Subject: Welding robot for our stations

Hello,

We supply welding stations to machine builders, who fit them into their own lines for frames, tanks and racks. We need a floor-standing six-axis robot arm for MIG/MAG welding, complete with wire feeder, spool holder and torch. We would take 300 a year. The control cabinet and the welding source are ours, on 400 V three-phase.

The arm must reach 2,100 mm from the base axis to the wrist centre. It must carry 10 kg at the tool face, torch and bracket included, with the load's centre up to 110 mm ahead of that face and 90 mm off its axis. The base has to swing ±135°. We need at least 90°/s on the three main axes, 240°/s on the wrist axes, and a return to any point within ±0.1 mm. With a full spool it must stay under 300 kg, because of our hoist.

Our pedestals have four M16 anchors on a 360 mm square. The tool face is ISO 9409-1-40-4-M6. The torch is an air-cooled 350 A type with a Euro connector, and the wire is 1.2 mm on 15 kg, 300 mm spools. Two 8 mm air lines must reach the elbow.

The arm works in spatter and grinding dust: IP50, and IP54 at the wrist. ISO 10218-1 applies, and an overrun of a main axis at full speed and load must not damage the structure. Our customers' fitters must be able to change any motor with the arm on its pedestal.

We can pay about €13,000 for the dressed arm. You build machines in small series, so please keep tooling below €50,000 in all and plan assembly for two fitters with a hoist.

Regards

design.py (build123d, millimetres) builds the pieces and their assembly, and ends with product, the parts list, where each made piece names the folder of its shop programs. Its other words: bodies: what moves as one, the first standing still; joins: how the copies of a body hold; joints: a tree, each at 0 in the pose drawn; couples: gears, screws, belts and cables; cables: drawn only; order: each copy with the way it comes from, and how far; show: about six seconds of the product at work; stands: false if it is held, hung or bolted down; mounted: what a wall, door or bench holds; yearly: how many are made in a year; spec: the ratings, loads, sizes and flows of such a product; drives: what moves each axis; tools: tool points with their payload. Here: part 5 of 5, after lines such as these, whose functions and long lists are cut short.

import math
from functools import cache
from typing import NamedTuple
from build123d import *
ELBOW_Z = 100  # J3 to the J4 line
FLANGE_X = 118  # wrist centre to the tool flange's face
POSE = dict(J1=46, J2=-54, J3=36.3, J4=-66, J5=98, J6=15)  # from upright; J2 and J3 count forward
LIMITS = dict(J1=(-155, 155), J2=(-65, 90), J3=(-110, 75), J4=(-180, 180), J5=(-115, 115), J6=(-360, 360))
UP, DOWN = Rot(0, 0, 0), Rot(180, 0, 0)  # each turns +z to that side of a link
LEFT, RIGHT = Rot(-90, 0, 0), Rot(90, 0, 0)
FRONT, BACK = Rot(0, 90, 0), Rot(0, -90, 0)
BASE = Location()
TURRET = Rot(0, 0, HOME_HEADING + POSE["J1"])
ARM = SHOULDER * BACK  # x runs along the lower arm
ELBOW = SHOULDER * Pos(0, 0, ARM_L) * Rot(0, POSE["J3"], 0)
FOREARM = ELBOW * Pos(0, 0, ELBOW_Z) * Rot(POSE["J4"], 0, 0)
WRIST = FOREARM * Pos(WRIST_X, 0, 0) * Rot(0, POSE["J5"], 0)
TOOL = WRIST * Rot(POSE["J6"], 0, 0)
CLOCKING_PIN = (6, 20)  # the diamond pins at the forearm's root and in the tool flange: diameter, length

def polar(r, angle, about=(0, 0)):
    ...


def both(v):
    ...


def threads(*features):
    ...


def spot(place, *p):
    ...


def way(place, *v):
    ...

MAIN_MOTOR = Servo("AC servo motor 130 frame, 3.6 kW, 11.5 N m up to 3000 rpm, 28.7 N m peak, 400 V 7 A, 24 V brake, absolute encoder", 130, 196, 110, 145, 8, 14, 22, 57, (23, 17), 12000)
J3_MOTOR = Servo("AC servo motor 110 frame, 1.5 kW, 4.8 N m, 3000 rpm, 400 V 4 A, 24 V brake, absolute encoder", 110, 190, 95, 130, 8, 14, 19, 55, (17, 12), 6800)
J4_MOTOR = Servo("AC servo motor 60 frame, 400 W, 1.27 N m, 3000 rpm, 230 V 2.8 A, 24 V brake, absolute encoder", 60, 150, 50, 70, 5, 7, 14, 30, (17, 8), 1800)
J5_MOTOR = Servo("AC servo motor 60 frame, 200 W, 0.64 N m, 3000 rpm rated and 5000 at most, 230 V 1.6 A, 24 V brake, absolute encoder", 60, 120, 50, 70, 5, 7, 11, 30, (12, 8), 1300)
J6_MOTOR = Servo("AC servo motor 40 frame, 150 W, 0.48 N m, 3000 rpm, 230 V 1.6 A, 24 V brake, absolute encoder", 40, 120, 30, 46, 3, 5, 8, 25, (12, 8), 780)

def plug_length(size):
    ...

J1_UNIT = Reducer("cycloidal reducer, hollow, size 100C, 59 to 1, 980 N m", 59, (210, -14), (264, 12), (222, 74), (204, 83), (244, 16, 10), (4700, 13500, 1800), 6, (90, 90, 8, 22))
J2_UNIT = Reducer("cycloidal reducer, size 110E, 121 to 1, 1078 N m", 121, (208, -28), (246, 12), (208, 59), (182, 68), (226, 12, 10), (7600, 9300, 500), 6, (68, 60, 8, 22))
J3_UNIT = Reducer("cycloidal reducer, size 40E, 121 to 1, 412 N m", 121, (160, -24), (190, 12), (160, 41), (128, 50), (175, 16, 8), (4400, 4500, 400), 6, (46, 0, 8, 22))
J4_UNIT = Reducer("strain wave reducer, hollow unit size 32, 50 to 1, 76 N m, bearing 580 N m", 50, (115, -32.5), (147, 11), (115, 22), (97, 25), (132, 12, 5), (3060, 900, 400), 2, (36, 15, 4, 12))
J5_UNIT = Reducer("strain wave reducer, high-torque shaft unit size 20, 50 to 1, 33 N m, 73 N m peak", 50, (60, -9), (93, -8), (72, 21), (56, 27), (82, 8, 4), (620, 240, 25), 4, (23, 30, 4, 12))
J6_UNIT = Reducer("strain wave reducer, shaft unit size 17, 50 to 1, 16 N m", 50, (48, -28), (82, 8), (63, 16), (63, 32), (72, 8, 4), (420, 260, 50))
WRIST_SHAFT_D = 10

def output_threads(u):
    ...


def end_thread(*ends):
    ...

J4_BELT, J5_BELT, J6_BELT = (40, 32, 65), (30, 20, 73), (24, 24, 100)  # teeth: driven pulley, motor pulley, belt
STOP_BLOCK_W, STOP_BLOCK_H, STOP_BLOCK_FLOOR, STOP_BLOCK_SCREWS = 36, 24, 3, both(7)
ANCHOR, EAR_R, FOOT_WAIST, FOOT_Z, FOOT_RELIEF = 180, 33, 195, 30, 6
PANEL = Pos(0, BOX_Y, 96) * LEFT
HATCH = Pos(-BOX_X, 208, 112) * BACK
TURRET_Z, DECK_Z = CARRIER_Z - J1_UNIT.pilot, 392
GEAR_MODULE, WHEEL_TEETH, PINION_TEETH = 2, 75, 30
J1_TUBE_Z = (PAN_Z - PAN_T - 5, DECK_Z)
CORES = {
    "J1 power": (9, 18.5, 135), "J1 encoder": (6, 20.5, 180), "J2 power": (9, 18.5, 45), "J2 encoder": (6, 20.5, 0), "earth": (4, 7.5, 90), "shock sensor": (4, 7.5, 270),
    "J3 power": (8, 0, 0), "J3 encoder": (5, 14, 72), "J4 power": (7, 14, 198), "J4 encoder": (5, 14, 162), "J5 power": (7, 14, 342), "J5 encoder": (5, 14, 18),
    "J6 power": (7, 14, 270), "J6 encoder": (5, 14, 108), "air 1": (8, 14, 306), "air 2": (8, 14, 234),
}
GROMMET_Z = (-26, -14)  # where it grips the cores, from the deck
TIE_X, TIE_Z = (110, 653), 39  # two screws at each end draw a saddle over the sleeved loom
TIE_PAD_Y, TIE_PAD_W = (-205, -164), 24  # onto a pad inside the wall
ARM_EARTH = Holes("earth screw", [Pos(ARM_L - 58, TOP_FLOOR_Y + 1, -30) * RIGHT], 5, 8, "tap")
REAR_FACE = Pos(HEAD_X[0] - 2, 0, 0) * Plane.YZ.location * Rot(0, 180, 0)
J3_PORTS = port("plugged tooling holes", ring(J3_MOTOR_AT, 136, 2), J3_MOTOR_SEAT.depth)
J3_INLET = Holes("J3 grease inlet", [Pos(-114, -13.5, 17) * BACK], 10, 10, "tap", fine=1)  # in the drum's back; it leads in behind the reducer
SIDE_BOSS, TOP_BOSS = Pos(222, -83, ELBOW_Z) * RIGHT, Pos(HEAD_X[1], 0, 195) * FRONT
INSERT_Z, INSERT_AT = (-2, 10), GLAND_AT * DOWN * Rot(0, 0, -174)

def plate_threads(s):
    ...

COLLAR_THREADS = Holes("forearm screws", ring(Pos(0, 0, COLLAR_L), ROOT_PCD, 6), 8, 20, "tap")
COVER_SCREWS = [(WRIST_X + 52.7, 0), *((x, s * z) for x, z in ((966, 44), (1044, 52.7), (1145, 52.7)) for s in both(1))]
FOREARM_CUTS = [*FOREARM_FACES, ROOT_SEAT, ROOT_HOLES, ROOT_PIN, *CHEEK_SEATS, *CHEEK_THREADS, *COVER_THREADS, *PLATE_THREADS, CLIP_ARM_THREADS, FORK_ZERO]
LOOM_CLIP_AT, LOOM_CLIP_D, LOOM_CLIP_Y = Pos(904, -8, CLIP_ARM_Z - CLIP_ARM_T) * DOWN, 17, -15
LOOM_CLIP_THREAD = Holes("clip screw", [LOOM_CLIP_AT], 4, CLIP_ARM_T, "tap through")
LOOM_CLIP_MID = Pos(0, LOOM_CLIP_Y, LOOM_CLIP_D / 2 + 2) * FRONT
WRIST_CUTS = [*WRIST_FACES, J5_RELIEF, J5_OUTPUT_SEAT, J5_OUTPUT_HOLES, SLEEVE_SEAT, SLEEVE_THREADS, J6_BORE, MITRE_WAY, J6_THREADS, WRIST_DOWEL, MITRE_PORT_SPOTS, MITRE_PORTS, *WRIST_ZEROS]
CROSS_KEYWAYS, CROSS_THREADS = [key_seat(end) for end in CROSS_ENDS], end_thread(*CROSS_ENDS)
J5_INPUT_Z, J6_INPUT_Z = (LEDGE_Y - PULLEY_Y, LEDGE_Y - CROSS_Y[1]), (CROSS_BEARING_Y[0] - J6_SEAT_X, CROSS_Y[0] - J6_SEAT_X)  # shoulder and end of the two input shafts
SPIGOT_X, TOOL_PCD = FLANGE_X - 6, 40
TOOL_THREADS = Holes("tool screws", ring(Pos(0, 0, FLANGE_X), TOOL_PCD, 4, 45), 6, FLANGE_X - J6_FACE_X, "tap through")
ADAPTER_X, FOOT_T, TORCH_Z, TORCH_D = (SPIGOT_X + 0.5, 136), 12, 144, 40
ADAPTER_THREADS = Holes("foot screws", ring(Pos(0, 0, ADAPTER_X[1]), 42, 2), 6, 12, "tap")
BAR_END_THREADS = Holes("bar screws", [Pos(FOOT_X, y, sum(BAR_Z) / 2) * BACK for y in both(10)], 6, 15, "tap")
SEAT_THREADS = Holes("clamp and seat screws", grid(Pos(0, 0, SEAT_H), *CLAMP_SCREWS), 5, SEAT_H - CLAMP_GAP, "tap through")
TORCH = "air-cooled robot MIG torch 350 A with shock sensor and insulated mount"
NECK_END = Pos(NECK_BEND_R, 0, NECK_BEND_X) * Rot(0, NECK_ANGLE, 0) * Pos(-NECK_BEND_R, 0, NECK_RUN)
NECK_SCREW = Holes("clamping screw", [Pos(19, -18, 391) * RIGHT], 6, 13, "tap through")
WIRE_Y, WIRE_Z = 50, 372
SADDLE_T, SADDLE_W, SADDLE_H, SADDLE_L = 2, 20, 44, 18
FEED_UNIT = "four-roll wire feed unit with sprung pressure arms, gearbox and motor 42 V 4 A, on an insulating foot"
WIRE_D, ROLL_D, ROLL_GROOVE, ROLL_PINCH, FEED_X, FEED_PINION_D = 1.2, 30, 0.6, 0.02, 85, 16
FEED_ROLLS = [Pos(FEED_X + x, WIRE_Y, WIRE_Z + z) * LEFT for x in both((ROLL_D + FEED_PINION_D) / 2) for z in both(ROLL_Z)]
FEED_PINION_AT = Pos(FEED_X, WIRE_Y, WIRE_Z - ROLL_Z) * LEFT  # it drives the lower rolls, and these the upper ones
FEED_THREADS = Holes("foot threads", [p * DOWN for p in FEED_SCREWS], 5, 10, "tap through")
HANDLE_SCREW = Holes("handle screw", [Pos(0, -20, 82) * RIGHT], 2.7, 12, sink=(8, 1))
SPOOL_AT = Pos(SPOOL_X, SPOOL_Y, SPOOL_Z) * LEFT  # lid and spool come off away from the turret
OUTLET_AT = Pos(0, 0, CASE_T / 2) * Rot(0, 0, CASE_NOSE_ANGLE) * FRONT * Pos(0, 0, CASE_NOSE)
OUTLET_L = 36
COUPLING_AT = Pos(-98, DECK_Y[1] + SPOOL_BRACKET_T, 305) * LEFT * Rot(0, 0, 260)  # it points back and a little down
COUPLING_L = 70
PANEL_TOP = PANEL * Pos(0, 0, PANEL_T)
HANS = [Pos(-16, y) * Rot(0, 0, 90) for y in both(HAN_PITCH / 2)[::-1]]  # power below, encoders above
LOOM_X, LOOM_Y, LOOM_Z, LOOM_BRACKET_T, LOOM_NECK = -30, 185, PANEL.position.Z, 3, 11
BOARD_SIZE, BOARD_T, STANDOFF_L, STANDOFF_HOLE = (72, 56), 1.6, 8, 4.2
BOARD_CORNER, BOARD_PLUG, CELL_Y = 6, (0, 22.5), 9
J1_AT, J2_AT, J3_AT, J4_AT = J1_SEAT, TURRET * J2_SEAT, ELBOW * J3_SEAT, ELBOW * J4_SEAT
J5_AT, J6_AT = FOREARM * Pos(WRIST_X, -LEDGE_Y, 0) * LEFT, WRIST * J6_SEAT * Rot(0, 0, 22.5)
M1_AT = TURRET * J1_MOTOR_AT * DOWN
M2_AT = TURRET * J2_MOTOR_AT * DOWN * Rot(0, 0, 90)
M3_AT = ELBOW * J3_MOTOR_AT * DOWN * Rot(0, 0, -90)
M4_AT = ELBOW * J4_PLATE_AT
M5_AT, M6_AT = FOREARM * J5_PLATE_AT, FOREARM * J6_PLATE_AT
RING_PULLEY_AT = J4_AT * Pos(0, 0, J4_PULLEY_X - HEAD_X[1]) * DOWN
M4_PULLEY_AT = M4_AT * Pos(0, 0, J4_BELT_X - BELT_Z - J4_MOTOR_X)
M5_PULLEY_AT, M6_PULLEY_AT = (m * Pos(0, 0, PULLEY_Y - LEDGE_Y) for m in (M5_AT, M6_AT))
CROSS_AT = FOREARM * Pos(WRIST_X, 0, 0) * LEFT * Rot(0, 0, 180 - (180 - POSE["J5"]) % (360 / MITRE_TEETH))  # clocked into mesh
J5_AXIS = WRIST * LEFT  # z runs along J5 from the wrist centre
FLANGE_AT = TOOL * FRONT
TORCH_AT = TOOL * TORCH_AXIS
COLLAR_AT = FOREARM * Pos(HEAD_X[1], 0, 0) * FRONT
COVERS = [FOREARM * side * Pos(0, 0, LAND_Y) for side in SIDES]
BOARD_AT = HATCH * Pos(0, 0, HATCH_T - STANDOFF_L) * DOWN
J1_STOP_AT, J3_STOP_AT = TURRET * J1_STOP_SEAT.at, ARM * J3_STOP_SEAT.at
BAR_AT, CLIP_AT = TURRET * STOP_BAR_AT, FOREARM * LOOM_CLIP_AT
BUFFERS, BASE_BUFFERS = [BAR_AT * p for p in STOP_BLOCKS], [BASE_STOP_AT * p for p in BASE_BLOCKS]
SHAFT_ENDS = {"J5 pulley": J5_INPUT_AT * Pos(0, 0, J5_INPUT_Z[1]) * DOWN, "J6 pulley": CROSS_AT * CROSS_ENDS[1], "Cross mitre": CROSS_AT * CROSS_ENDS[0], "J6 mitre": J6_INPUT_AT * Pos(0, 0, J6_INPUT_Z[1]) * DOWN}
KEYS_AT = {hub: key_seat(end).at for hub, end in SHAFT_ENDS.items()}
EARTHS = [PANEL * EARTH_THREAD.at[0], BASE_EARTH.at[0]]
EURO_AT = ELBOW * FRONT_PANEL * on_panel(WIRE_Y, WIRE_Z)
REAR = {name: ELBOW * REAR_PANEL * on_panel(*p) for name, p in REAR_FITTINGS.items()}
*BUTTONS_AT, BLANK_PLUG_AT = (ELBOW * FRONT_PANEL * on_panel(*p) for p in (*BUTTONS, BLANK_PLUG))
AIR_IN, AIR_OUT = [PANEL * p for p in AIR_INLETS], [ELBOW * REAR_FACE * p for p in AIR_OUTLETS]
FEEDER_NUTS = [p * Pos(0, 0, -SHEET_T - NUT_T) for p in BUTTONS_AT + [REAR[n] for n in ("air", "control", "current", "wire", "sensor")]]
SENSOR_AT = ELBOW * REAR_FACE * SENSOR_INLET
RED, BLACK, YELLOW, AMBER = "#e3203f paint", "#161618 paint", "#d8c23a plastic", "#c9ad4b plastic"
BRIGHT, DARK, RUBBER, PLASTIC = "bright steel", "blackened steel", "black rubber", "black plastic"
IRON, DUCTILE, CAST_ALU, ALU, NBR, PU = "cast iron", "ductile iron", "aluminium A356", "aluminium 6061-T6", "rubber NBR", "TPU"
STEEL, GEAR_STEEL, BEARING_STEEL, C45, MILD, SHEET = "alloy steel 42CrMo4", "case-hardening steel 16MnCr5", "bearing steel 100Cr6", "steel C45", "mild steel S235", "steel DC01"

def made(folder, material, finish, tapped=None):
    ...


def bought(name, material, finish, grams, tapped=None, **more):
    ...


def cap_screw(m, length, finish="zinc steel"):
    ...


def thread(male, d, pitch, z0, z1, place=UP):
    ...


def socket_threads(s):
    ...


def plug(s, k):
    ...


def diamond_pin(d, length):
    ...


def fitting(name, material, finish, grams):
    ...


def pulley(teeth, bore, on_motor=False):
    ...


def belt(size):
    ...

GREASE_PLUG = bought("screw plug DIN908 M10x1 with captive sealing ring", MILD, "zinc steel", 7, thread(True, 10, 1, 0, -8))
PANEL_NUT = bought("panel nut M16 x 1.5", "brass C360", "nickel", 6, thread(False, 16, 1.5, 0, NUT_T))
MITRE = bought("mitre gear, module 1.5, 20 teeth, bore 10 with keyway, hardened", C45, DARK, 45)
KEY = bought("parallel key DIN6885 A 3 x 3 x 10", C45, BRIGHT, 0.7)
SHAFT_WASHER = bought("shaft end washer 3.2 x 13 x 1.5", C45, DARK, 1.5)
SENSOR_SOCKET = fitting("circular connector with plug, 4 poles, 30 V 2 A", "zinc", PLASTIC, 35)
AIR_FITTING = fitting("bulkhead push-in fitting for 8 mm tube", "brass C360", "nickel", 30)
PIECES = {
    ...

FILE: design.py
    "Bundle clamp screw": ("elbow", 2, cap_screw(6, 8)),
    "Feeder tray": ("elbow", 1, made("feeder_tray", SHEET, BLACK)),
    "Front panel": ("elbow", 1, made("front_panel", SHEET, BLACK)),
    "Rear panel": ("elbow", 1, made("rear_panel", SHEET, BLACK)),
    "Feeder hood": ("elbow", 1, made("feeder_hood", SHEET, BLACK)),
    "Hood seal": ("elbow", 2, bought("self-adhesive foam strip 12 x 6, 250 long", "foam", RUBBER, 3, flexible=True)),
    "Hood screw": ("elbow", 12, {"bought": "TAPPING 3.5x9.5"}),
    "Feeder screw": ("elbow", 4, cap_screw(6, 14)),
    "Feeder lock nut": ("elbow", 4, {"bought": "ISO7040 M6"}),
    "Feeder door": ("elbow", 1, made("feeder_door", SHEET, BLACK)),
    "Door nut": ("elbow", 2, {"bought": "CLINCH M4"}),
    "Door screw": ("elbow", 2, bought("knurled thumb screw DIN 653 M4 x 6", MILD, DARK, 6, thread(True, 4, 0.7, 0, -6))),
    "Feed unit": ("elbow", 1, bought(FEED_UNIT, "aluminium A380", "aluminium", 2300, threads(FEED_THREADS))),
    "Feed roll": ("feed rolls", 4, bought(FEED_UNIT, STEEL, BRIGHT, 55)),
    "Feed pinion": ("wire feed", 1, bought(FEED_UNIT, STEEL, BRIGHT, 50)),
    "Feed unit screw": ("elbow", 4, cap_screw(5, 10)),
    "Torch socket": ("elbow", 1, bought("Euro central connector 350 A with plug", "PA6-GF30", PLASTIC, 380)),
    "Torch socket screw": ("elbow", 2, cap_screw(5, 12)),
    "Torch socket nut": ("elbow", 2, {"bought": "CLINCH M5"}),
    "Torch plug screw": ("elbow", 1, {"bought": "TAPPING 3.5x9.5"}),
    "Blank plug": ("elbow", 1, bought("snap-in blanking plug for a 16.5 mm hole", "PA6", PLASTIC, 2)),
    "Feeder button": ("elbow", 2, fitting("push button 24 V 1 A", "PA6", PLASTIC, 10)),
    "Blast air fitting": ("elbow", 1, AIR_FITTING),
    "Control socket": ("elbow", 1, fitting("circular connector with plug, 8 poles, 70 V 5 A", "zinc", PLASTIC, 45)),
    "Current terminal": ("elbow", 1, fitting("insulated welding current feed-through 350 A", "brass C360", PLASTIC, 120)),
    "Wire inlet": ("elbow", 1, fitting("insulated wire liner coupling", "brass C360", "brass", 35)),
    "Feeder sensor socket": ("elbow", 1, SENSOR_SOCKET),
    "Feeder nut": ("elbow", 7, PANEL_NUT),
    "Gas valve": ("elbow", 1, bought("solenoid gas valve 24 V 4 W, normally shut, M16 x 1.5 panel thread", "brass C360", "nickel", 160, thread(True, 16, 1.5, 0, 12))),
    "Gas valve nut": ("elbow", 1, PANEL_NUT),
    "J4 collar": ("forearm", 1, made("j4_collar", ALU, "black paint", threads(COLLAR_THREADS))),
    "J4 output screw": ("forearm", 12, cap_screw(5, 18, DARK)),
    "J4 output dowel": ("forearm", 1, diamond_pin(*J4_UNIT.dowel[2:])),
    "J4 guard tube": ("forearm", 1, made("j4_guard_tube", ALU, "aluminium")),
    "Forearm": ("forearm", 1, made("forearm", CAST_ALU, RED, threads(*FOREARM_CUTS))),
    "Root screw": ("forearm", 6, cap_screw(8, 40)),
    "Root dowel": ("forearm", 1, diamond_pin(*CLOCKING_PIN)),
    "Clip arm": ("forearm", 1, made("clip_arm", SHEET, "zinc steel", threads(LOOM_CLIP_THREAD))),
    "Clip arm screw": ("forearm", 2, cap_screw(4, 10, DARK)),
    "Loom clip": ("forearm", 1, bought("cable clamp 17 mm, band 12 wide, for M4", "PA6", PLASTIC, 2)),
    "Loom clip screw": ("forearm", 1, cap_screw(4, 6, DARK)),
    "Wrist cover": ("forearm", 2, made("wrist_cover", CAST_ALU, BLACK)),
    "Wrist cover screw": ("forearm", 14, cap_screw(4, 12)),
    "J5 motor plate": ("forearm", 1, made("j5_motor_plate", MILD, "zinc steel", threads(plate_threads(J5_MOTOR)))),
    "J5 motor": ("forearm", 1, bought(J5_MOTOR.name, "aluminium 6063-T6", BLACK, round(0.75 * J5_MOTOR.grams), socket_threads(J5_MOTOR))),
    "J5 rotor": ("J5 rotor", 1, bought(J5_MOTOR.name, STEEL, BRIGHT, round(0.25 * J5_MOTOR.grams))),
    "J5 plug": ("forearm", 1, plug(J5_MOTOR, 0)),
    "J5 encoder plug": ("forearm", 1, plug(J5_MOTOR, 1)),
    "J5 motor screw": ("forearm", 4, cap_screw(5, 12, DARK)),
    "J5 plate screw": ("forearm", 4, cap_screw(4, 14, DARK)),
    "J5 motor pulley": ("J5 rotor", 1, pulley(J5_BELT[1], J5_MOTOR.shaft, True)),
    "J5 motor set screw": ("J5 rotor", 1, {"bought": "ISO4026 M4x6"}),
    "J6 motor plate": ("forearm", 1, made("j6_motor_plate", MILD, "zinc steel", threads(plate_threads(J6_MOTOR)))),
    "J6 motor": ("forearm", 1, bought(J6_MOTOR.name, "aluminium 6063-T6", BLACK, round(0.75 * J6_MOTOR.grams), socket_threads(J6_MOTOR))),
    "J6 rotor": ("J6 rotor", 1, bought(J6_MOTOR.name, STEEL, BRIGHT, round(0.25 * J6_MOTOR.grams))),
    "J6 plug": ("forearm", 1, plug(J6_MOTOR, 0)),
    "J6 encoder plug": ("forearm", 1, plug(J6_MOTOR, 1)),
    "J6 motor screw": ("forearm", 4, cap_screw(3, 10, DARK)),
    "J6 plate screw": ("forearm", 4, cap_screw(4, 14, DARK)),
    "J6 motor pulley": ("J6 rotor", 1, pulley(J6_BELT[1], J6_MOTOR.shaft, True)),
    "J6 motor set screw": ("J6 rotor", 1, {"bought": "ISO4026 M4x6"}),
    "J5 reducer case": ("forearm", 1, bought(J5_UNIT.name, STEEL, BRIGHT, J5_UNIT.grams[0])),
    "J5 reducer output": ("wrist", 1, bought(J5_UNIT.name, STEEL, BRIGHT, J5_UNIT.grams[1], threads(output_threads(J5_UNIT)))),
    "J5 oil seal": ("forearm", 1, bought(J5_UNIT.name, NBR, RUBBER, round(J5_UNIT.front[0] / 16))),
    "J5 reducer input": ("J5 input", 1, bought(J5_UNIT.name, STEEL, BRIGHT, J5_UNIT.grams[2], threads(end_thread(Pos(0, 0, J5_INPUT_Z[1]) * DOWN)))),
    "J5 case screw": ("forearm", 8, cap_screw(4, 18, DARK)),
    "J5 pulley": ("J5 input", 1, pulley(J5_BELT[0], WRIST_SHAFT_D)),
    "J5 pulley key": ("J5 input", 1, KEY),
    "J5 pulley washer": ("J5 input", 1, SHAFT_WASHER),
    "J5 pulley screw": ("J5 input", 1, cap_screw(3, 10, DARK)),
    "J5 belt": ("forearm", 1, belt(J5_BELT)),
    "J6 belt": ("forearm", 1, belt(J6_BELT)),
    "Bearing cap": ("forearm", 1, made("bearing_cap", ALU, "aluminium")),
    "Bearing cap screw": ("forearm", 8, cap_screw(4, 18, DARK)),
    "Support bearing outer ring": ("forearm", 1, bought("thin section ball bearing 6808-2RS, 40 x 52 x 7", BEARING_STEEL, BRIGHT, 20)),
    "Support bearing inner ring": ("wrist", 1, bought("thin section ball bearing 6808-2RS, 40 x 52 x 7", BEARING_STEEL, BRIGHT, 13)),
    "Support oil seal": ("forearm", 1, bought("rotary shaft seal 42 x 52 x 4, type A", NBR, RUBBER, 6)),
    "Support circlip": ("forearm", 1, bought("internal circlip DIN 472 52 x 2", "spring steel", DARK, 8, flexible=True)),
    "Wrist body": ("wrist", 1, made("wrist_body", CAST_ALU, RED, threads(*WRIST_CUTS))),
    "Wrist grease plug": ("wrist", 2, GREASE_PLUG),
    "J5 output screw": ("wrist", 6, cap_screw(5, 16, DARK)),
    "J5 output dowel": ("wrist", 1, diamond_pin(*J5_UNIT.dowel[2:])),
    "Wrist sleeve": ("wrist", 1, made("wrist_sleeve", C45, BRIGHT)),
    "Sleeve screw": ("wrist", 4, cap_screw(4, 12, DARK)),
    "Cross bearing outer ring": ("wrist", 2, {"bought": "BEARING 6900"}),
    "Cross bearing inner ring": ("cross shaft", 2, {"bought": "BEARING 6900"}),
    "Circlip": ("wrist", 1, bought("internal circlip DIN 472 22 x 1", "spring steel", DARK, 1, flexible=True)),
    "Cross shaft seal": ("wrist", 1, bought("rotary shaft seal 13 x 22 x 5, type A", NBR, RUBBER, 3)),
    "Seal ring": ("cross shaft", 1, bought("hardened inner ring IR 10 x 13 x 12.5, plunge-ground", BEARING_STEEL, BRIGHT, 5)),
    "Cross shaft": ("cross shaft", 1, made("cross_shaft", C45, BRIGHT, threads(CROSS_THREADS))),
    "Cross mitre gear": ("cross shaft", 1, MITRE),
    "Cross mitre key": ("cross shaft", 1, KEY),
    "Cross mitre washer": ("cross shaft", 1, SHAFT_WASHER),
    "Cross mitre screw": ("cross shaft", 1, cap_screw(3, 10, DARK)),
    "Cross mitre spacer": ("cross shaft", 1, made("mitre_spacer", C45, BRIGHT)),
    "J6 pulley": ("cross shaft", 1, pulley(J6_BELT[0], WRIST_SHAFT_D)),
    "J6 pulley key": ("cross shaft", 1, KEY),
    "J6 pulley washer": ("cross shaft", 1, SHAFT_WASHER),
    "J6 pulley screw": ("cross shaft", 1, cap_screw(3, 10, DARK)),
    "J6 reducer case": ("wrist", 1, bought(J6_UNIT.name, STEEL, DARK, J6_UNIT.grams[0])),
    "J6 reducer output": ("flange", 1, bought(J6_UNIT.name, STEEL, BRIGHT, J6_UNIT.grams[1], threads(output_threads(J6_UNIT)))),
    "J6 oil seal": ("wrist", 1, bought(J6_UNIT.name, NBR, RUBBER, round(J6_UNIT.front[0] / 16))),
    "J6 reducer input": ("J6 input", 1, bought(J6_UNIT.name, STEEL, BRIGHT, J6_UNIT.grams[2], threads(end_thread(Pos(0, 0, J6_INPUT_Z[1]) * DOWN)))),
    "J6 mitre gear": ("J6 input", 1, MITRE),
    "J6 mitre key": ("J6 input", 1, KEY),
    "J6 mitre washer": ("J6 input", 1, SHAFT_WASHER),
    "J6 mitre screw": ("J6 input", 1, cap_screw(3, 10, DARK)),
    "J6 mitre spacer": ("J6 input", 1, made("mitre_spacer", C45, BRIGHT)),
    "J6 case screw": ("wrist", 8, cap_screw(4, 20)),
    "Tool flange": ("flange", 1, made("tool_flange", C45, DARK, threads(TOOL_THREADS))),
    "J6 output screw": ("flange", 8, cap_screw(3, 12, DARK)),
    "Torch adapter": ("flange", 1, made("torch_adapter", ALU, "aluminium", threads(ADAPTER_THREADS))),
    "Tool screw": ("flange", 4, cap_screw(6, 22)),
    "Tool dowel": ("flange", 1, diamond_pin(*CLOCKING_PIN)),
    "Foot dowel": ("flange", 1, {"bought": "ISO2338 6x18"}),
    "Torch foot": ("flange", 1, made("torch_foot", ALU, "aluminium")),
    "Foot screw": ("flange", 2, cap_screw(6, 22)),
    "Torch bar": ("flange", 1, made("torch_bar", ALU, "aluminium", threads(BAR_END_THREADS))),
    "Bar screw": ("flange", 2, cap_screw(6, 25)),
    "Torch seat": ("flange", 1, made("torch_seat", ALU, "aluminium", threads(SEAT_THREADS))),
    "Torch seat screw": ("flange", 4, cap_screw(5, 25)),
    "Torch cap": ("flange", 1, made("torch_cap", ALU, "aluminium")),
    "Torch clamp screw": ("flange", 4, cap_screw(5, 20)),
    "Torch sleeve": ("flange", 1, bought(TORCH, "PA6", PLASTIC, 70)),
    "Torch barrel": ("flange", 1, bought(TORCH, "brass C360", "brass", 420)),
    "Torch body": ("flange", 1, bought(TORCH, ALU, "aluminium", 300)),
    "Torch boot": ("flange", 1, bought(TORCH, "rubber", "dark grey rubber", 80)),
    "Boot band": ("flange", 1, bought(TORCH, "stainless steel 304", BRIGHT, 9)),
    "Neck clamp": ("flange", 1, bought(TORCH, "brass C360", "brass", 245, threads(NECK_SCREW))),
    "Neck clamp screw": ("flange", 1, cap_screw(6, 12)),
    "Torch neck": ("flange", 1, bought(TORCH, "copper", PLASTIC, 220)),
    "Diffuser": ("flange", 1, bought(TORCH, "brass C360", "brass", 55)),
    "Nozzle": ("flange", 1, bought(TORCH, "copper", "nickel", 60)),
    "Contact tip": ("flange", 1, bought(TORCH, "copper", "copper", 14)),
}


def copies(*names):
    return [copy for name in names for copy in ([name] if name not in PIECES else [f"{name}-{k + 1}" for k in range(PIECES[name][1])])]


def one(*names):
    return [f"{name}-1" for name in names]


ROLLS = [f"{side} {level} roll" for side in ("rear", "front") for level in ("lower", "upper")]
BODIES = {on: copies(*(name for name in PIECES if PIECES[name][0] == on)) for on in dict.fromkeys(on for on, _, _ in PIECES.values())}
ROLL_COPIES = dict(zip(ROLLS, BODIES.pop("feed rolls")))


# ---------------------------------------------------------------- axes, gearing and drives
def hinge(name, on, moves, place):
    limits = {"range": [round(v - POSE[name], 1) for v in LIMITS[name]]} if name in LIMITS else {}
    return {"name": name, "type": "hinge", "on": on, "moves": moves, "at": spot(place), "axis": way(place), **limits}


JOINTS = [
    hinge("J1", "base", "turret", J1_AT),
    hinge("J2", "turret", "lower arm", J2_AT * DOWN),
    hinge("J3", "lower arm", "elbow", J3_AT * DOWN),
    hinge("J4", "elbow", "forearm", J4_AT),
    hinge("J5", "forearm", "wrist", J5_AXIS),
    hinge("J6", "wrist", "flange", J6_AT),
    *(hinge(name, on, name, place) for name, on, place in [
        ("J1 input", "turret", J1_AT), ("J1 rotor", "turret", M1_AT * DOWN), ("J2 rotor", "turret", M2_AT * DOWN), ("J3 rotor", "elbow", M3_AT * DOWN),
        ("J4 input", "elbow", J4_AT), ("J4 rotor", "elbow", M4_AT), ("J5 input", "forearm", J5_AT), ("J5 rotor", "forearm", M5_AT * DOWN),
        ("J6 input", "wrist", J6_AT), ("cross shaft", "wrist", CROSS_AT), ("J6 rotor", "forearm", M6_AT),
        ("wire feed", "elbow", ELBOW * FEED_PINION_AT), *((roll, "elbow", ELBOW * p) for roll, p in zip(ROLLS, FEED_ROLLS)),
    ]),
]


def couple(follows, drive, between, **how):
    return {"follows": follows, "drive": drive, "between": one(*between), **how}


COUPLES = [
    couple("J1 input", "J1", ("J1 reducer input", "J1 reducer output"), ratio=-J1_UNIT.ratio, unit=True),
    couple("J1 rotor", "J1 input", ("Pinion", "Centre gear"), ratio=-WHEEL_TEETH / PINION_TEETH),
    couple("J2 rotor", "J2", ("J2 input gear", "J2 reducer output"), ratio=J2_UNIT.ratio, unit=True),
    couple("J3 rotor", "J3", ("J3 input gear", "J3 reducer case"), ratio=-J3_UNIT.ratio, unit=True),
    couple("J4 input", "J4", ("J4 reducer input", "J4 reducer output"), ratio=-J4_UNIT.ratio, unit=True),
    couple("J4 rotor", "J4 input", ("J4 motor pulley", "J4 ring pulley"), belt="J4 belt-1"),
    couple("J5 input", "J5", ("J5 reducer input", "J5 reducer output"), ratio=-J5_UNIT.ratio, unit=True),
    couple("J5 rotor", "J5 input", ("J5 motor pulley", "J5 pulley"), belt="J5 belt-1"),
    couple("J6 input", "J6", ("J6 reducer input", "J6 reducer output"), ratio=-J6_UNIT.ratio, unit=True),
    couple("cross shaft", "J6 input", ("Cross mitre gear", "J6 mitre gear"), ratio=-1),
    # The cross shaft lies on the J5 axis, so J6's motor also turns once for each turn of J5: the drive says "with", the couple leaves it out
    couple("J6 rotor", "cross shaft", ("J6 motor pulley", "J6 pulley"), belt="J6 belt-1"),
    *({"follows": roll, "drive": "wire feed", "between": [ROLL_COPIES[roll], "Feed pinion-1"], "ratio": -FEED_PINION_D / ROLL_D, "unit": True} for roll in ROLLS[::2]),
    *({"follows": upper, "drive": lower, "between": [ROLL_COPIES[upper], ROLL_COPIES[lower]], "ratio": -1, "unit": True} for lower, upper in zip(ROLLS[::2], ROLLS[1::2])),
]

# N m rated and peak: the lesser of the reducer's rating and of motor x ratio x efficiency (cycloidal 0.8, strain wave 0.7, belt 0.95, gear pair 0.97);
# degrees a second, for which J5's motor runs at 3750 rpm and the others at 3000 or less.
# Wrist load chart: the 10 kg may have its centre up to 250 from J5 (130 off the flange's face) and 110 from the J6 axis; holding it asks 27.6 of J5 and 10.8 of J6.
# At full stretch with that load, weight asks 970 of J2 and 320 of J3, and tilts the J4 bearing with 225. There every axis takes 0.7 s to full speed;
# all at once, they raise that tilt to 535 of the bearing's 580, J2 to 1720 and J5 to 70. The ramps shorten as the arm folds.
RATINGS = dict(J1=(980, 2450, 110), J2=(1078, 2695, 146), J3=(412, 1030, 134), J4=(52, 158, 273), J5=(31, 73, 300), J6=(15, 33, 336))
DRIVES = [{"joint": j, "by": one(f"{j} motor", f"{j} rotor"), "rated": rated, "peak": peak, "speed": speed, "brake": True, **({"with": "J5"} if j == "J6" else {})} for j, (rated, peak, speed) in RATINGS.items()]
DRIVES += [{"joint": "wire feed", "by": one("Feed unit", "Feed pinion"), "rated": 2, "peak": 5, "speed": 2150}]  # 250 N and 18 m/min at the wire


# ---------------------------------------------------------------- cable ways
FRAMES = {"base": BASE, "turret": TURRET, "lower arm": ARM, "elbow": ELBOW, "forearm": FOREARM, "flange": TOOL}


def via(body_name, *points):
    """Points (x, y, z) of a way, in a body's own coordinates; three more numbers give its direction there."""
    return [[body_name, spot(FRAMES[body_name], *p[:3]), *([way(FRAMES[body_name], *p[3:])] if p[3:] else [])] for p in points]


def leaves(body_name, place, z, sense=1):
    """A cable's end, z along a terminal's axis; sense is 1 if it runs along that axis and -1 if against it."""
    return [[body_name, spot(place, 0, 0, z), way(place, 0, 0, sense)]]


def beside(trunk, u, v, frame=TURRET):
    """The way of one core of a loom, u and v off its middle; at its start u lies along the frame's x."""
    points, across, out = [Vector(p[1]) for p in trunk], Vector(way(frame, 1, 0, 0)), []
    for k, (p, point) in enumerate(zip(trunk, points)):
        along = Vector(p[2] if p[2:] else points[min(k + 1, len(points) - 1)] - points[max(k - 1, 0)]).normalized()
        across = (across - along * across.dot(along)).normalized()
        out.append([p[0], [round(c, 1) for c in point + across * u + along.cross(across) * v], [round(c, 4) for c in along]])
    return out


def cable(d, finish, *ways):
    return {"d": d, "finish": finish, "through": [p for w in ways for p in w]}


LOOM_MID = (LOOM_X + SADDLE_H / 2, LOOM_Y, LOOM_Z)
IN_BASE = via("base", (*LOOM_MID, 0, -1, 0), (-6, 135, 84), (-3, 75, 66), (-1, 22, 86), (0, 0, J1_TUBE_Z[0] + 8, 0, 0, 1))
OVER_DECK = via("turret", (0, 0, DECK_Z + GROMMET_Z[1], 0, 0, 1), (-3, -11, 403, -0.25, -1, 1))
J2_LOOP = via("turret", (-12, -42, 414), (-14, -78, 410, 0, -1, 0), (6, -132, 403), (49, -185, 382), (102, -228, 380)) + via("lower arm", (-44, -252, 88), (-42, -252, 28), (-8, -232, -8), (45, -198, -4))
IN_ARM = via("lower arm", (TIE_X[0], TIE_PAD_Y[0] + 17, 0, 1, 0, 0), (220, -178, 0), (330, -175, 0), (500, -168, 0), (590, -153, 0), (TIE_X[1], TIE_PAD_Y[1] + 17, 0, 1, 0, 0))
J3_LOOP = via("lower arm", (706, -158, 12), (738, -190, 20)) + via("elbow", (-13, -216, 6), (14, -216, 54), (58, -198, 106), (83, -164, 140), (88, -124, 149, 0, 1, 0), (88, -96, 149, 0, 1, 0))
TRUNK = OVER_DECK + J2_LOOP + IN_ARM + J3_LOOP[:-1]
TO_WRIST = via("elbow", (128, -12, 114), (172, 0, ELBOW_Z, 1, 0, 0)) + via("forearm", (290, 0, 0, 1, 0, 0), (600, 0, 0), (820, 2, 2)) + leaves("forearm", CLIP_AT * LOOM_CLIP_MID, 0)
# Beyond the clip the cores lie in a service loop, so that the J5 and J6 motors are plugged in outside the forearm.
SERVICE_LOOP = via("forearm", (923, 2, 3), (931, -14, -7), (922, -31, -16), *((*polar(32, -80 - 45 * k, (896, -6)), -20) for k in range(5)))
AROUND_J1_MOTOR = (-40, 28, 456), (-84, 46, 432), (-88, 140, 406), (-50, 192, 404), (52, 192, 404), (96, 150, 400), (120, 100, 394)
CONNECTOR_BACKS = [leaves("base", PANEL_TOP * han * Pos(0, -6), -14, -1) for han in HANS]


def to_deck(name, start=()):
    """A core's way from its connector to the grommet; the loom is bound a little tighter than the grommet spaces it."""
    _, r, angle = CORES[name]
    return beside([*start, *IN_BASE], *polar(0.88 * r, angle), BASE) + via("turret", (*polar(r, angle), DECK_Z + GROMMET_Z[0], 0, 0, 1))


def to_elbow(name, start=()):
    """And on to the inside of the gland."""
    off = polar(*CORES[name][1:])
    return to_deck(name, start) + beside(TRUNK, *off) + [p for z in (-6, 14) for p in leaves("elbow", ELBOW * INSERT_AT * Pos(*off), z)]


def motor_cable(j, k, last):
    """Core k of a motor (0 power and brake, 1 encoder), from the base's connector to its plug."""
    motor, place, on = {1: (MAIN_MOTOR, M1_AT, "turret"), 2: (MAIN_MOTOR, M2_AT, "turret"), 3: (J3_MOTOR, M3_AT, "elbow"), 4: (J4_MOTOR, M4_AT, "elbow"), 5: (J5_MOTOR, M5_AT, "forearm"), 6: (J6_MOTOR, M6_AT, "forearm")}[j]
    name = f"J{j} {('power', 'encoder')[k]}"
    first = to_elbow(name, CONNECTOR_BACKS[k]) if j > 2 else to_deck(name, CONNECTOR_BACKS[k]) + via("turret", (*polar(*CORES[name][1:]), DECK_Z, 0, 0, 1))
    return cable(CORES[name][0], ("orange plastic", "green plastic")[k], first, last, leaves(on, motor.sockets(place)[k], plug_length(motor.plugs[k]), -1))


def to_wrist(r, angle, *last):
    return via("elbow", (98, -44, 138)) + beside(TO_WRIST + SERVICE_LOOP, *polar(r, angle)) + via("forearm", *last)

MOTOR_CABLES = [c for k, s in enumerate(both(1)) for c in (
    motor_cable(1, k, via("turret", (-28, 12, 428), (-76 - 5 * s, 32, 448), (-86, 92 - 17 * s, 466))),
    motor_cable(2, k, via("turret", (4, 20, 432), *((x, y, z + 5 * s) for x, y, z in AROUND_J1_MOTOR), (165 + 17 * s, 90, 412))),
    motor_cable(3, k, via("elbow", (86 + 4 * s, -25, 128), (68 + 6 * s, 28, 104), (30 + 10 * s, 72, 78))),
    motor_cable(4, k, via("elbow", (108 + 3 * s, -50, 154), (122 + 4 * s, -44, 192), (104 + 4 * s, -18 + 5 * s, 212))),
)] + [
    motor_cable(5, 0, to_wrist(3.6, 0, (935, 14, -30), (968, -20, -35), (992, -37, -33), (1010, -30, -22), (1016, -10, -9))),
    motor_cable(5, 1, to_wrist(5.2, 270, (935, 7, -23), (970, -17, -29), (996, -26, -25), (1014, -12, -4))),
    motor_cable(6, 0, to_wrist(3.6, 180, (927, 26, -9), (948, 17, 2))),
    motor_cable(6, 1, to_wrist(5.2, 90, (928, 24, -20), (950, 9, -12))),
]
AIR_WAYS = via("elbow", (84, -22, 128), (74, 20, 128), (52, 42, 150)), via("elbow", (80, -46, 163))
AIR_TUBES = [cable(8, "blue plastic", leaves("base", AIR_IN[k], -18, -1), to_elbow(f"air {k + 1}"), AIR_WAYS[k], leaves("elbow", AIR_OUT[k], -18)) for k in range(2)]
SAFETY_LEADS = [
    cable(4, "yellow plastic", to_deck("earth", CONNECTOR_BACKS[0]), beside(OVER_DECK + J2_LOOP + IN_ARM, *polar(*CORES["earth"][1:])), via("lower arm", (680, -140, -16)), leaves("lower arm", ARM * ARM_EARTH.at[0] * Pos(-6.5, 0), 1, -1)),
    cable(4, RUBBER, to_elbow("shock sensor", CONNECTOR_BACKS[1]), via("elbow", (70, -50, 172), (32, -32, 192)), leaves("elbow", SENSOR_AT, -18)),
]

# The bundle hangs free between its two clamps, long enough to lie over the turret's motors and the elbow's drum with the arm down in front
BUNDLE = leaves("turret", TURRET * COUPLING_AT * Pos(0, 0, SADDLE_H / 2) * RIGHT, COUPLING_L / 2) + via("turret", (-200, 190, 275), (-345, 120, 190), (-560, 120, 175), (-755, 210, 155), (-875, 235, 210), (-950, 235, 340), (-945, 195, 520), (-865, 110, 750)) + via("elbow", (-270, -30, 110), (-166, -51, 272, 0.29, 0, 0.96), (-152, -55, 342, 0.2, 0, 0.98))
# The wire liner is stiff and runs on its own, in one bow that is long enough to leave the wire unkinked with the arm down in front
LINER = leaves("turret", TURRET * SPOOL_AT * OUTLET_AT, OUTLET_L) + via("turret", (-655, 360, 505), (-980, 665, 495), (-1185, 805, 720), (-1225, 725, 1040)) + via("elbow", (-575, 450, 470), (-345, 140, 405)) + leaves("elbow", REAR["wire"], 24, -1)
# The torch cable lies outside the wrist, so a welding program keeps J4 and J6 from winding it up.
TORCH_CABLE = leaves("elbow", EURO_AT, 92) + via("elbow", (385, 52, 366), (472, 60, 323), (540, 76, 250), (596, 104, 160)) + via("forearm", (760, 58, 116), (940, 45, 125), (1100, 42, 122)) + via("flange", (-58, 17, 72), (10, 3, 114), (90, -2, 141), (150, 0, TORCH_Z, 1, 0, 0))
INSIDE = {name: leaves("elbow", place, -18, -1) for name, place in REAR.items()}
TO_TORCH = [via("elbow", (x, WIRE_Y - 7, WIRE_Z + z, 0, 1, 0)) for x, z in ((152, -2), (158, 5), (162, -3))]  # current, gas and blast air
DRESS = [
    cable(42, "#e0a41e plastic", BUNDLE),
    cable(14, RUBBER, beside(BUNDLE[:-2], -8, 5), via("elbow", (-204, -14, 245), (-182, 2, 305), (-140, 6, 334)), leaves("elbow", REAR["current"], 34, -1)),
    cable(8, RUBBER, beside(BUNDLE[:-1], 8, 8), via("elbow", (-146, -46, 340), (-134, -34, 386)), leaves("elbow", REAR["control"], 30, -1)),
    cable(10, "white plastic", beside(BUNDLE[:-1], 8, -6), via("elbow", (-152, -60, 342), (-170, -62, 396), (-225, -62, 427), (-274, -62, 464), (-264, -62, 499), (-205, -62, 499), (-140, -62, 473)), leaves("elbow", REAR["gas"], 32, -1)),
    cable(10, "blue plastic", beside(BUNDLE[:-1], -4, -10), via("elbow", (-162, -64, 340), (-158, -72, 374), (-134, -74, 378), (-108, -64, 352)), leaves("elbow", REAR["air"], 16, -1)),
    cable(10, RUBBER, LINER),
    cable(42, RUBBER, TORCH_CABLE),
    cable(6, "blue plastic", leaves("elbow", EURO_AT * Pos(0, -10), 92), via("elbow", (385, 42, 366), (462, 40, 326), (488, 38, 280), (530, 60, 248), (600, 96, 170)), beside(TORCH_CABLE[5:], 8, 0)),
    cable(14, "light grey plastic", via("flange", (318, 22, 162, 0.5, 0.8, 0), (345, 32, 162), (375, 28, 158), (392, 14, 152, 0.5, -0.8, -0.2))),  # current jumper across the shock sensor
    cable(4, "white plastic", via("flange", (276, 0, 168, -1, 0, 0), (266, -24, 166), (244, -42, 156), (205, -34, 150), (186, -22, 146, -0.3, 1, 0))),  # lead of the shock sensor
    cable(5, "white plastic", INSIDE["wire"], via("elbow", (28, WIRE_Y, WIRE_Z, 1, 0, 0))),
    cable(14, RUBBER, INSIDE["current"], via("elbow", (10, -20, 332), (70, -44, 330), (130, -34, 344)), TO_TORCH[0]),
    cable(8, "white plastic", leaves("elbow", REAR["gas"], -45, -1), via("elbow", (60, -56, 466), (135, -30, 432)), TO_TORCH[1]),
    cable(8, "blue plastic", INSIDE["air"], via("elbow", (20, -62, 346), (110, -60, 354), (155, -20, 364)), TO_TORCH[2]),
    cable(5, RUBBER, INSIDE["control"], via("elbow", (-5, -18, 420), (30, -4, 455), (56, 4, 462, 1, 0, 0))),  # feed motor
    cable(4, RUBBER, INSIDE["control"], via("elbow", (-22, -30, 404), (-20, -56, 420), (-35, -62, 432, -1, 0, 0.3))),  # gas valve
    *(cable(4, RUBBER, INSIDE["control"], via("elbow", (20, -40, 396), (120, -62, 385)), leaves("elbow", p, -18)) for p in BUTTONS_AT),
    cable(4, RUBBER, INSIDE["sensor"], via("elbow", (-10, 66, 328), (60, 72, 332), (125, 72, 345)), leaves("elbow", EURO_AT * Pos(0, 14), -22)),  # shock sensor
    cable(4, RUBBER, leaves("elbow", REAR["sensor"], 24), via("elbow", (-106, 60, 312), (-96, 48, 268), (-66, 20, 218)), leaves("elbow", SENSOR_AT, 24, -1)),  # its link to the elbow
    cable(WIRE_D, "copper", via("elbow", (28, WIRE_Y, WIRE_Z, 1, 0, 0)), leaves("elbow", EURO_AT, -45)),  # the wire between the rolls
]
# The sleeves are limp fabric round loose cores of 9 or less. The loop at J2 bends on R 83 or more over its range, which leaves each core in it 8 diameters.
SLEEVES = [cable(d, "#3a3c40 fabric", run) for d, run in ((42, IN_BASE + via("turret", (0, 0, DECK_Z + GROMMET_Z[0] - 15, 0, 0, 1))), (38, J2_LOOP + IN_ARM + J3_LOOP), (LOOM_CLIP_D, TO_WRIST))]
BASE_LEADS = [
    cable(3, "red plastic", leaves("base", BOARD_AT * Pos(*BOARD_PLUG), BOARD_T + 6), via("base", (-48, 212, 148), (0, 208, 158), (48, 214, 150), (46, 238, 140), (20, 246, 133)), leaves("base", PANEL_TOP * HANS[1] * Pos(0, -27), -14)),  # long enough to change the cells without unplugging
    cable(4, "yellow plastic", leaves("base", EARTHS[0] * Pos(-6.5, 0), 1), via("base", (38, 253, 50), (18, 251, 56)), leaves("base", PANEL_TOP * HANS[0] * Pos(0, -27), -14)),
    cable(4, "yellow plastic", leaves("base", EARTHS[1] * Pos(-6.5, 0), 1), via("base", (-43, 301, 22), (-58, 303, 47)), leaves("base", PANEL_TOP * HANS[0] * Pos(0, 42), 4, -1)),
]


# ---------------------------------------------------------------- order of assembly
def put(names, place, travel):
    """Pieces that come in against the z of a place."""
    names = [names] if isinstance(names, str) else names
    return [{"put": copies(*names), "from": way(place), "travel": travel}]


def each(name, places, travel):
    return [step for copy, place in zip(copies(name), places) for step in put(copy, place, travel)]


def stack(place, travel, *names):
    return [step for name in names for step in put(name, place, travel)]


def group(name, first, steps, place, travel):
    return [{"group": name, "steps": [{"put": copies(*([first] if isinstance(first, str) else first))}, *steps]}, *put("@" + name, place, travel)]


def wound(name):
    return [{"put": copies(name), "in_place": "wound"}]


def by_path(name, frame, *moves):
    return [{"put": [name], "path": [way(frame, *move) for move in moves]}]


def post(j, place):
    return stack(place, 100, f"{j} stop", f"{j} stop buffer", f"{j} stop washer", f"{j} stop screw")


def key(hub):
    return put(f"{hub} key", KEYS_AT[hub], 60)


def on_key(hub, wheel):
    return stack(SHAFT_ENDS[hub], 50, wheel, f"{hub} washer", f"{hub} screw")


def mitre(hub):
    return put(f"{hub} spacer", SHAFT_ENDS[hub], 40) + key(hub) + on_key(hub, f"{hub} gear")


def unit(j, *more):
    return [f"{j} reducer case", f"{j} reducer output", f"{j} oil seal", *more]


def main_motor(j, place, *on_shaft):
    """A motor with its plugs and what sits on its shaft goes in as one; then its screws."""
    steps = stack(place, 30, f"{j} plug", f"{j} encoder plug") + stack(place, 110, f"{j} motor O-ring", *on_shaft)
    return group(f"{j} drive", [f"{j} motor", f"{j} rotor"], steps, place * DOWN, 260) + put(f"{j} motor screw", place * DOWN, 260)


def belt_motor(j, place, pulley_at, comes):
    steps = stack(place, 20, f"{j} plug", f"{j} encoder plug") + put(f"{j} motor plate", place, 50) + put(f"{j} motor screw", place * DOWN, 170) + put(f"{j} motor pulley", place, 50) + put(f"{j} motor set screw", pulley_at * FRONT, 50)
    return group(f"{j} drive", [f"{j} motor", f"{j} rotor"], steps, comes, 260) + wound(f"{j} belt") + put(f"{j} plate screw", comes, 260)


def buffered(name, places):
    return each(name, places, 40) + each(f"{name} screw", [p for p in places for _ in STOP_BLOCK_SCREWS], 40)


def panel_part(name, nut, place):
    return put(name, place, 60) + put(nut, place * DOWN, 22)


ON_RIGHT, ON_LEFT = ELBOW * RIGHT, ELBOW * LEFT
PEDESTAL = (
    stack(UP, 200, "Base stop", "Base stop screw")
    + buffered("Base stop block", BASE_BUFFERS)
    + stack(UP, 200, "J1 case O-ring", unit("J1", "J1 reducer input"), "J1 case screw", "Centre gear", "Centre gear screw", "J1 output O-ring")
    + group("turret", "Turret", put("J1 output dowel", DOWN, 40) + post("J1", DOWN), UP, 200)
    + stack(DOWN, 320, "J1 carrier screw", "J1 tube steady")
    + stack(UP, 330, "J1 guard tube", "J1 grommet")
    + put("J1 tube bush", DOWN, 320)
    + group("grease pan", "Grease pan", stack(UP, 30, "Grease pan seal", "Grease pan O-ring"), DOWN, 320)
    + stack(DOWN, 320, "Grease pan screw", "Bottom cover", "Bottom cover screw")
    + put("J1 drain plug", FRONT, 100)
)
PLATE_STEPS = (
    stack(PANEL, 50, "Power connector", "Encoder connector", "Connector screw", "Air inlet")
    + stack(PANEL * DOWN, 40, "Air inlet nut", "Earth lug-1", "Earth screw-1")
    + group("loom clamp", "Loom bracket", stack(FRONT, 60, "Loom clamp", "Loom clamp screw"), PANEL * DOWN, 40)
    + put("Loom bracket screw", PANEL * DOWN, 130)
)
CONNECTORS = (
    put("Panel gasket", PANEL, 40)
    + put("Hatch gasket", HATCH, 160)
    + group("connector plate", "Connector plate", PLATE_STEPS, PANEL, 130)
    + stack(PANEL, 80, "Connector plate screw", "Earth lug-2", "Earth screw-2")
    + group("battery holder", "Battery cover", stack(HATCH * DOWN, 40, "Board standoff", "Battery board", "Board screw"), HATCH, 160)
    + put("Battery cover screw", HATCH, 160)
)
SHOULDER_STEPS = (
    stack(UP, 330, "Turret plug-1", "Harness clamp", "Harness clamp screw")
    + main_motor("J1", M1_AT, "Pinion", "Pinion washer", "Pinion screw")
    + stack(J2_AT, 260, "J2 case O-ring", unit("J2"), "J2 case screw")
    + group("J2 stop", "J2 stop bar", buffered("J2 stop block", BUFFERS), J2_AT, 100)
    + put("J2 stop bar screw", J2_AT, 100)
    + stack(M2_AT * DOWN, 260, "Turret plug-2", "Turret plug-3")
    + main_motor("J2", M2_AT, "J2 input gear", "J2 input screw")
    + put("J2 output O-ring", J2_AT, 100)
    + group("lower arm", "Lower arm", stack(J2_AT * DOWN, 100, "J2 output dowel", "J3 output dowel", "Stop dog", "Stop dog screw") + post("J3", J3_STOP_AT), J2_AT, 220)
    + stack(J2_AT, 220, "J2 output screw", "Hub plug", "Upper hub plug", "Arm earth lug", "Arm earth screw")
    + [{"group": f"saddle {k + 1}", "steps": [{"put": [saddle]}, *put(copies("Saddle nut")[2 * k:2 * k + 2], ARM * LEFT, 20)]} for k, saddle in enumerate(copies("Arm saddle"))]
    + by_path("@saddle 1", ARM, (0, 8, 0), (-110, 0, 0), (0, -150, 0))
    + by_path("@saddle 2", ARM, (0, 10, 0), (97, 0, 0), (0, -120, 0))
    + put("Harness tie screw", J2_AT, 100)
)
ELBOW_STEPS = (
    stack(J3_AT, 120, "J3 case O-ring", unit("J3"), "J3 case screw", "J3 output O-ring")
    + each("J3 grease plug", [ELBOW * p for p in J3_PORTS.at + J3_INLET.at], 180)
    + main_motor("J3", M3_AT, "J3 input gear", "J3 input screw")
    + stack(ON_LEFT, 100, "Motor cap", "Motor cap screw")
    + group("J4 reducer", unit("J4", "J4 reducer input"), stack(RING_PULLEY_AT, 40, "J4 ring pulley", "J4 pulley screw"), J4_AT, 100)
    + put("J4 case screw", J4_AT, 60)
    + belt_motor("J4", M4_AT, M4_PULLEY_AT, M4_AT * DOWN)
    + stack(ON_LEFT, 100, "Belt cover", "Belt cover screw")
    + group("rear cover", "Rear cover", stack(ELBOW * REAR_FACE, 40, "Air outlet", "Elbow sensor socket") + stack(ELBOW * FRONT, 60, "Air outlet nut", "Sensor socket nut"), ELBOW * REAR_FACE, 160)
    + put("Rear cover screw", ELBOW * REAR_FACE, 160)
    + group("gland", "Gland", put("Gland insert", ON_LEFT, 30), ON_RIGHT, 60)
    + put("Gland screw", ON_RIGHT, 60)
    + put("Elbow plug", ELBOW * SIDE_BOSS, 60)
    + group("collar", "J4 collar", put("J4 output dowel", COLLAR_AT * DOWN, 40) + stack(COLLAR_AT, 150, "Root dowel", "J4 guard tube"), J4_AT, 150)
    + put("J4 output screw", J4_AT, 60)
)
CARTRIDGE = (
    group("cross shaft", "Cross shaft", put(["Cross bearing outer ring-1", "Cross bearing inner ring-1"], J5_AXIS * DOWN, 40) + put(["Cross bearing outer ring-2", "Cross bearing inner ring-2"], J5_AXIS, 40), J5_AXIS, 80)
    + stack(J5_AXIS, 40, "Circlip", "Seal ring", "Cross shaft seal")
    + key("J6 pulley")
    + mitre("Cross mitre")
)
FOREARM_STEPS = (
    group("wrist body", "Wrist body", put("J5 output dowel", J5_AT * DOWN, 30) + put("Wrist grease plug", WRIST * BACK, 40), FOREARM * FRONT, 160)
    + group("J5 reducer", unit("J5", "J5 reducer input"), key("J5 pulley"), J5_AT * DOWN, 80)
    + put("J5 case screw", J5_AT * DOWN, 80)
    + put("J5 output screw", J5_AXIS, 140)
    + group("J6 reducer", unit("J6", "J6 reducer input"), mitre("J6 mitre"), J6_AT, 100)
    + stack(J6_AT, 60, "J6 case screw", "Tool flange", "J6 output screw")
    + group("cartridge", "Wrist sleeve", CARTRIDGE, J5_AXIS, 100)
    + put("Sleeve screw", J5_AXIS, 70)
    + group("support", "Bearing cap", put("Support oil seal", J5_AXIS * DOWN, 40), J5_AXIS, 70)
    + stack(J5_AXIS, 70, ["Support bearing outer ring", "Support bearing inner ring"], "Support circlip", "Bearing cap screw")
    + on_key("J5 pulley", "J5 pulley")
    + on_key("J6 pulley", "J6 pulley")
)
# With the forearm on its collar, the loom is pulled through and clipped; each motor is plugged in before it goes in.
WRIST_MOTOR_STEPS = (
    [{"group": "clip arm", "steps": [{"put": one("Clip arm")}, *stack(CLIP_AT, 30, "Loom clip", "Loom clip screw")]}]
    + by_path("@clip arm", FOREARM, (0, -1, 0), (56, 0, 0), (0, -120, 0))
    + put("Clip arm screw", M5_AT, 60)
    + belt_motor("J5", M5_AT, M5_PULLEY_AT, M5_AT)
    + belt_motor("J6", M6_AT, M6_PULLEY_AT, M6_AT)
    + each("Wrist cover", COVERS, 50)
    + [step for k, side in enumerate(COVERS) for step in put(copies("Wrist cover screw")[k * len(COVER_SCREWS):][:len(COVER_SCREWS)], side, 50)]
)
FEEDER_STEPS = (
    group("front panel", "Front panel", put("Torch socket nut", EURO_AT * DOWN, 20), ELBOW * FRONT, 60)
    + put("Rear panel", ELBOW * BACK, 60)
    + stack(EURO_AT, 110, "Torch socket", "Torch socket screw", "Blank plug")
    + put("Torch plug screw", EURO_AT * HANDLE_SCREW.at[0], 30)
    + [step for name, nut, place in zip([*copies("Feeder button"), "Blast air fitting", "Control socket", "Current terminal", "Wire inlet", "Feeder sensor socket"], copies("Feeder nut"), FEEDER_NUTS) for step in panel_part(name, nut, place)]
    + put("Gas valve", REAR["gas"] * DOWN, 60)
    + put("Gas valve nut", REAR["gas"], 60)
    + put(["Feed unit", "Feed roll", "Feed pinion"], ON_RIGHT, 200)
    + put("Feed unit screw", ELBOW * DOWN, 60)
    + put("Hood seal", ELBOW, 260)
    + group("hood", "Feeder hood", put("Door nut", ON_RIGHT, 20) + stack(ON_LEFT, 30, "Feeder door", "Door screw"), ELBOW, 260)
    + [step for k, side in enumerate((ON_RIGHT, ON_LEFT)) for step in put(copies("Hood screw")[6 * k:6 * k + 6], side, 30)]
)
DRESS_STEPS = (
    group("feeder bracket", "Feeder bracket", put("Bracket lip", ELBOW * FRONT, 30), ELBOW, 80)
    + put("Feeder bracket screw", ELBOW, 80)
    + group("feeder", "Feeder tray", FEEDER_STEPS, ELBOW, 100)
    + [step for k, side in enumerate((ON_RIGHT, ON_LEFT)) for step in put(copies("Feeder screw")[2 * k:2 * k + 2], side, 50)]
    + [{"put": [copy], "path": [way(ELBOW, 0, -20 * side, 0), way(ELBOW, run, 0, 0)]} for copy, (side, run) in zip(copies("Feeder lock nut"), [(side, run) for side in both(1) for run in (-420, 200)])]
    + group("bundle arm", "Bundle arm", stack(ON_LEFT, 40, "Bundle clamp", "Bundle clamp screw"), ELBOW * BACK, 100)
    + put("Bundle arm screw", ON_RIGHT, 50)
    + group("spool holder", "Spool bracket", stack(TURRET * LEFT, 220, "Bundle coupling", "Coupling clamp", "Coupling clamp screw", ["Spool case", "Wire outlet"]) + put("Spool case screw", TURRET * RIGHT, 50), TURRET * LEFT, 250)
    + stack(TURRET * LEFT, 250, "Spool bracket screw", "Wire spool", "Spool case lid", "Lid screw")
    + stack(FLANGE_AT, 60, "Tool dowel", "Torch adapter", "Tool screw", "Foot dowel")
    + group("torch bracket", "Torch foot", put("Torch bar", FLANGE_AT, 40) + put("Bar screw", FLANGE_AT * DOWN, 50) + put("Torch seat", TOOL, 40) + put("Torch seat screw", TOOL * DOWN, 40), FLANGE_AT, 60)
    + put("Foot screw", FLANGE_AT, 140)
    + stack(TOOL, 120, [name for name, (_, _, what) in PIECES.items() if what.get("bought") == TORCH], "Torch cap", "Torch clamp screw")
    + put("Neck clamp screw", TORCH_AT * NECK_SCREW.at[0], 30)
)
ORDER = (
    group("pedestal", "Base", PEDESTAL, UP, 100)
    + CONNECTORS
    + SHOULDER_STEPS
    + group("elbow", "Elbow housing", ELBOW_STEPS, ON_LEFT, 100)
    + put("J3 output screw", J3_AT, 140)
    + group("forearm", "Forearm", FOREARM_STEPS, J4_AT, 100)
    + [{"put": [copy], "path": [way(FOREARM, 45, 0, 0), way(COLLAR_AT, *polar(200, 60 * k), 0)]} for k, copy in enumerate(copies("Root screw"))]
    + WRIST_MOTOR_STEPS
    + DRESS_STEPS
)

SHOW = [
    (1.2, (-20.3, 66.1, -36.3, 65.5, -21.1, 10.9)),
    (0.5, (-20.3, 69.2, -30.0, 65.4, -30.5, 10.9)),
    (0.7, (-32.4, 61.1, -20.9, 65.7, -31.7, -1.3)),
    (0.7, (-46.0, 58.3, -17.9, 66.0, -31.9, -15.0)),
    (0.7, (-59.6, 61.1, -20.9, 66.3, -31.7, -28.7)),
    (0.7, (-71.7, 69.2, -30.0, 66.6, -30.5, -40.9)),
    (0.5, (-71.7, 66.1, -36.3, 66.5, -21.1, -40.9)),
    (1.0, (-160, 30, -30, 100, -60, -100)),
    (1.6, (0, 0, 0, 0, 0, 0)),
]
WIRE_FED = [670 * k for k in (0, 0, 1, 2, 3, 4, 4, 4, 4)]

# Shielding gas, 15 l/min: the feeder's valve lets it into the torch cable, and it leaves round the contact tip.
TORCH_GAS = {"of": "argon with 18% CO2", "bar": 0.1, "in": spot(TORCH_AT, 0, 0, 153), "out": spot(TORCH_AT * NECK_END, 5, 0, 77), "bore": 2}

product = {
    "name": "Six-axis MIG welding robot, reach 2100, payload 10 kg",
    "yearly": 300,
    "pieces": {name: what for name, (_, _, what) in PIECES.items()},
    "bodies": {**BODIES, **{roll: [copy] for roll, copy in ROLL_COPIES.items()}},
    "joins": [
        *([*one(*pair), "glue"] for pair in (("J1 guard tube", "Turret"), ("J1 tube steady", "J1 reducer output"), ("J4 guard tube", "J4 collar"))),
        *([*one(panel, "Feeder tray"), "weld"] for panel in ("Front panel", "Rear panel")),
        [*one("Bracket lip", "Feeder bracket"), "weld"],
        *([copy, "Battery cover-1", "press"] for copy in copies("Board standoff")),
        *([copy, "Feeder hood-1", "press"] for copy in copies("Door nut")),
        *([copy, "Feeder tray-1", "glue"] for copy in copies("Hood seal")),
        *([copy, "Front panel-1", "press"] for copy in copies("Torch socket nut")),
        [*one("Blank plug", "Front panel"), "snap"],
        *([copy, f"Arm saddle-{k // 2 + 1}", "press"] for k, copy in enumerate(copies("Saddle nut"))),
        *([*one(*pair), "press"] for pair in (("Grease pan seal", "Grease pan"), ("Support oil seal", "Bearing cap"), ("Cross shaft seal", "Wrist sleeve"))),
        *([*one(*pair), "press"] for pair in (("Gland insert", "Gland"), ("J1 grommet", "J1 guard tube"), ("J1 tube bush", "J1 guard tube"))),
        *([*one(*pair), "press"] for pair in (("J1 stop", "Turret"), ("J3 stop", "Lower arm"))),
        *([copy, "Cross shaft-1", "press"] for copy in copies("Cross bearing inner ring")),
        [*one("Support bearing inner ring", "Wrist sleeve"), "press"],
        # The outputs' pins are pressed into the bare links, so that no press works through a reducer's bearings.
        # The foot's dowel is m6 in a reamed H7 hole and is drawn at its nominal size
        *([*one(f"J{j} output dowel", link), "press"] for j, link in enumerate(("Turret", "Lower arm", "Lower arm", "J4 collar", "Wrist body"), 1)),
        *([*one(*pair), "press"] for pair in (("Root dowel", "J4 collar"), ("Tool dowel", "Tool flange"), ("Foot dowel", "Torch adapter"))),
        *([*one("Torch barrel", half), "clamp"] for half in ("Torch seat", "Torch cap")),
    ],
    "joints": JOINTS,
    "couples": COUPLES,
    "drives": DRIVES,
    "tools": [{"on": "Tool flange-1", "at": spot(FLANGE_AT, 0, 0, FLANGE_X), "payload_kg": 10}],
    # Supply: the cabinet (400 V three-phase, 6.5 kVA) holds the six servo drivers, the 24 V brake supply and the two-channel stop chain,
    # which takes torque off the drivers, drops the brakes and stops the arc. The arm's cables end at the base's two connectors.
    # Power connector: for each motor an orange cable with U, V, W, earth and the brake's pair (24 V, 0.3 to 0.8 A).
    #   J1 and J2: drivers of 7 A, 17.5 A peak, poles of 25 A, 1.5 mm2, M23 plugs of 30 A. J3: 4 A, 12 A peak, poles of 16 A, 1 mm2, M17 of 14 A.
    #   At 230 V, on poles of 16 A and 0.5 mm2: J4 2.8 A, 8.4 A peak, M17 of 14 A; J5 and J6 1.6 A, 4.8 A peak, M12 power plugs of 8 A.
    # Encoder connector: for each motor a green screened cable with 5 V 0.1 A, the data pair and the 3.6 V back-up pair; its plug is smaller than the power plug.
    #   The battery board (two 3.6 V lithium cells, each behind a diode, and a 125 mA fuse) reaches those back-up pairs by the red lead.
    #   The torch's shock sensor, two contacts that open, 24 V 20 mA, runs through torch cable, feeder, rear cover and loom to this connector and into the stop chain.
    # Earth: yellow leads join the power connector's earth to the connector plate, the base and the lower arm; turret, elbow and forearm are earthed
    #   by the motors that they carry. Wrist body and flange hold nothing live, and the torch's mount insulates them from the welding current.
    # Welding source, through the coupling under the spool and the yellow bundle: 350 A to the current terminal and the torch socket;
    #   42 V 4 A to the feed motor, 24 V to the gas valve, and the inputs of the two buttons, all by the control socket.
    "cables": MOTOR_CABLES + AIR_TUBES + SLEEVES + SAFETY_LEADS + BASE_LEADS + DRESS,
    "order": ORDER,
    "show": [{"move": {**dict(zip(POSE, angles)), "wire feed": fed}, "seconds": seconds} for (seconds, angles), fed in zip(SHOW, WIRE_FED)],
    "stands": False,
    "mounted": one("Base"),
    "spec": {"grams": 259000, "volts": 400, "ip": 50, "flows": [TORCH_GAS], "mates": [["Tool flange-1", f"PCD {TOOL_PCD}"], ["Base-1", f"holes {2 * ANCHOR}"]]},
}
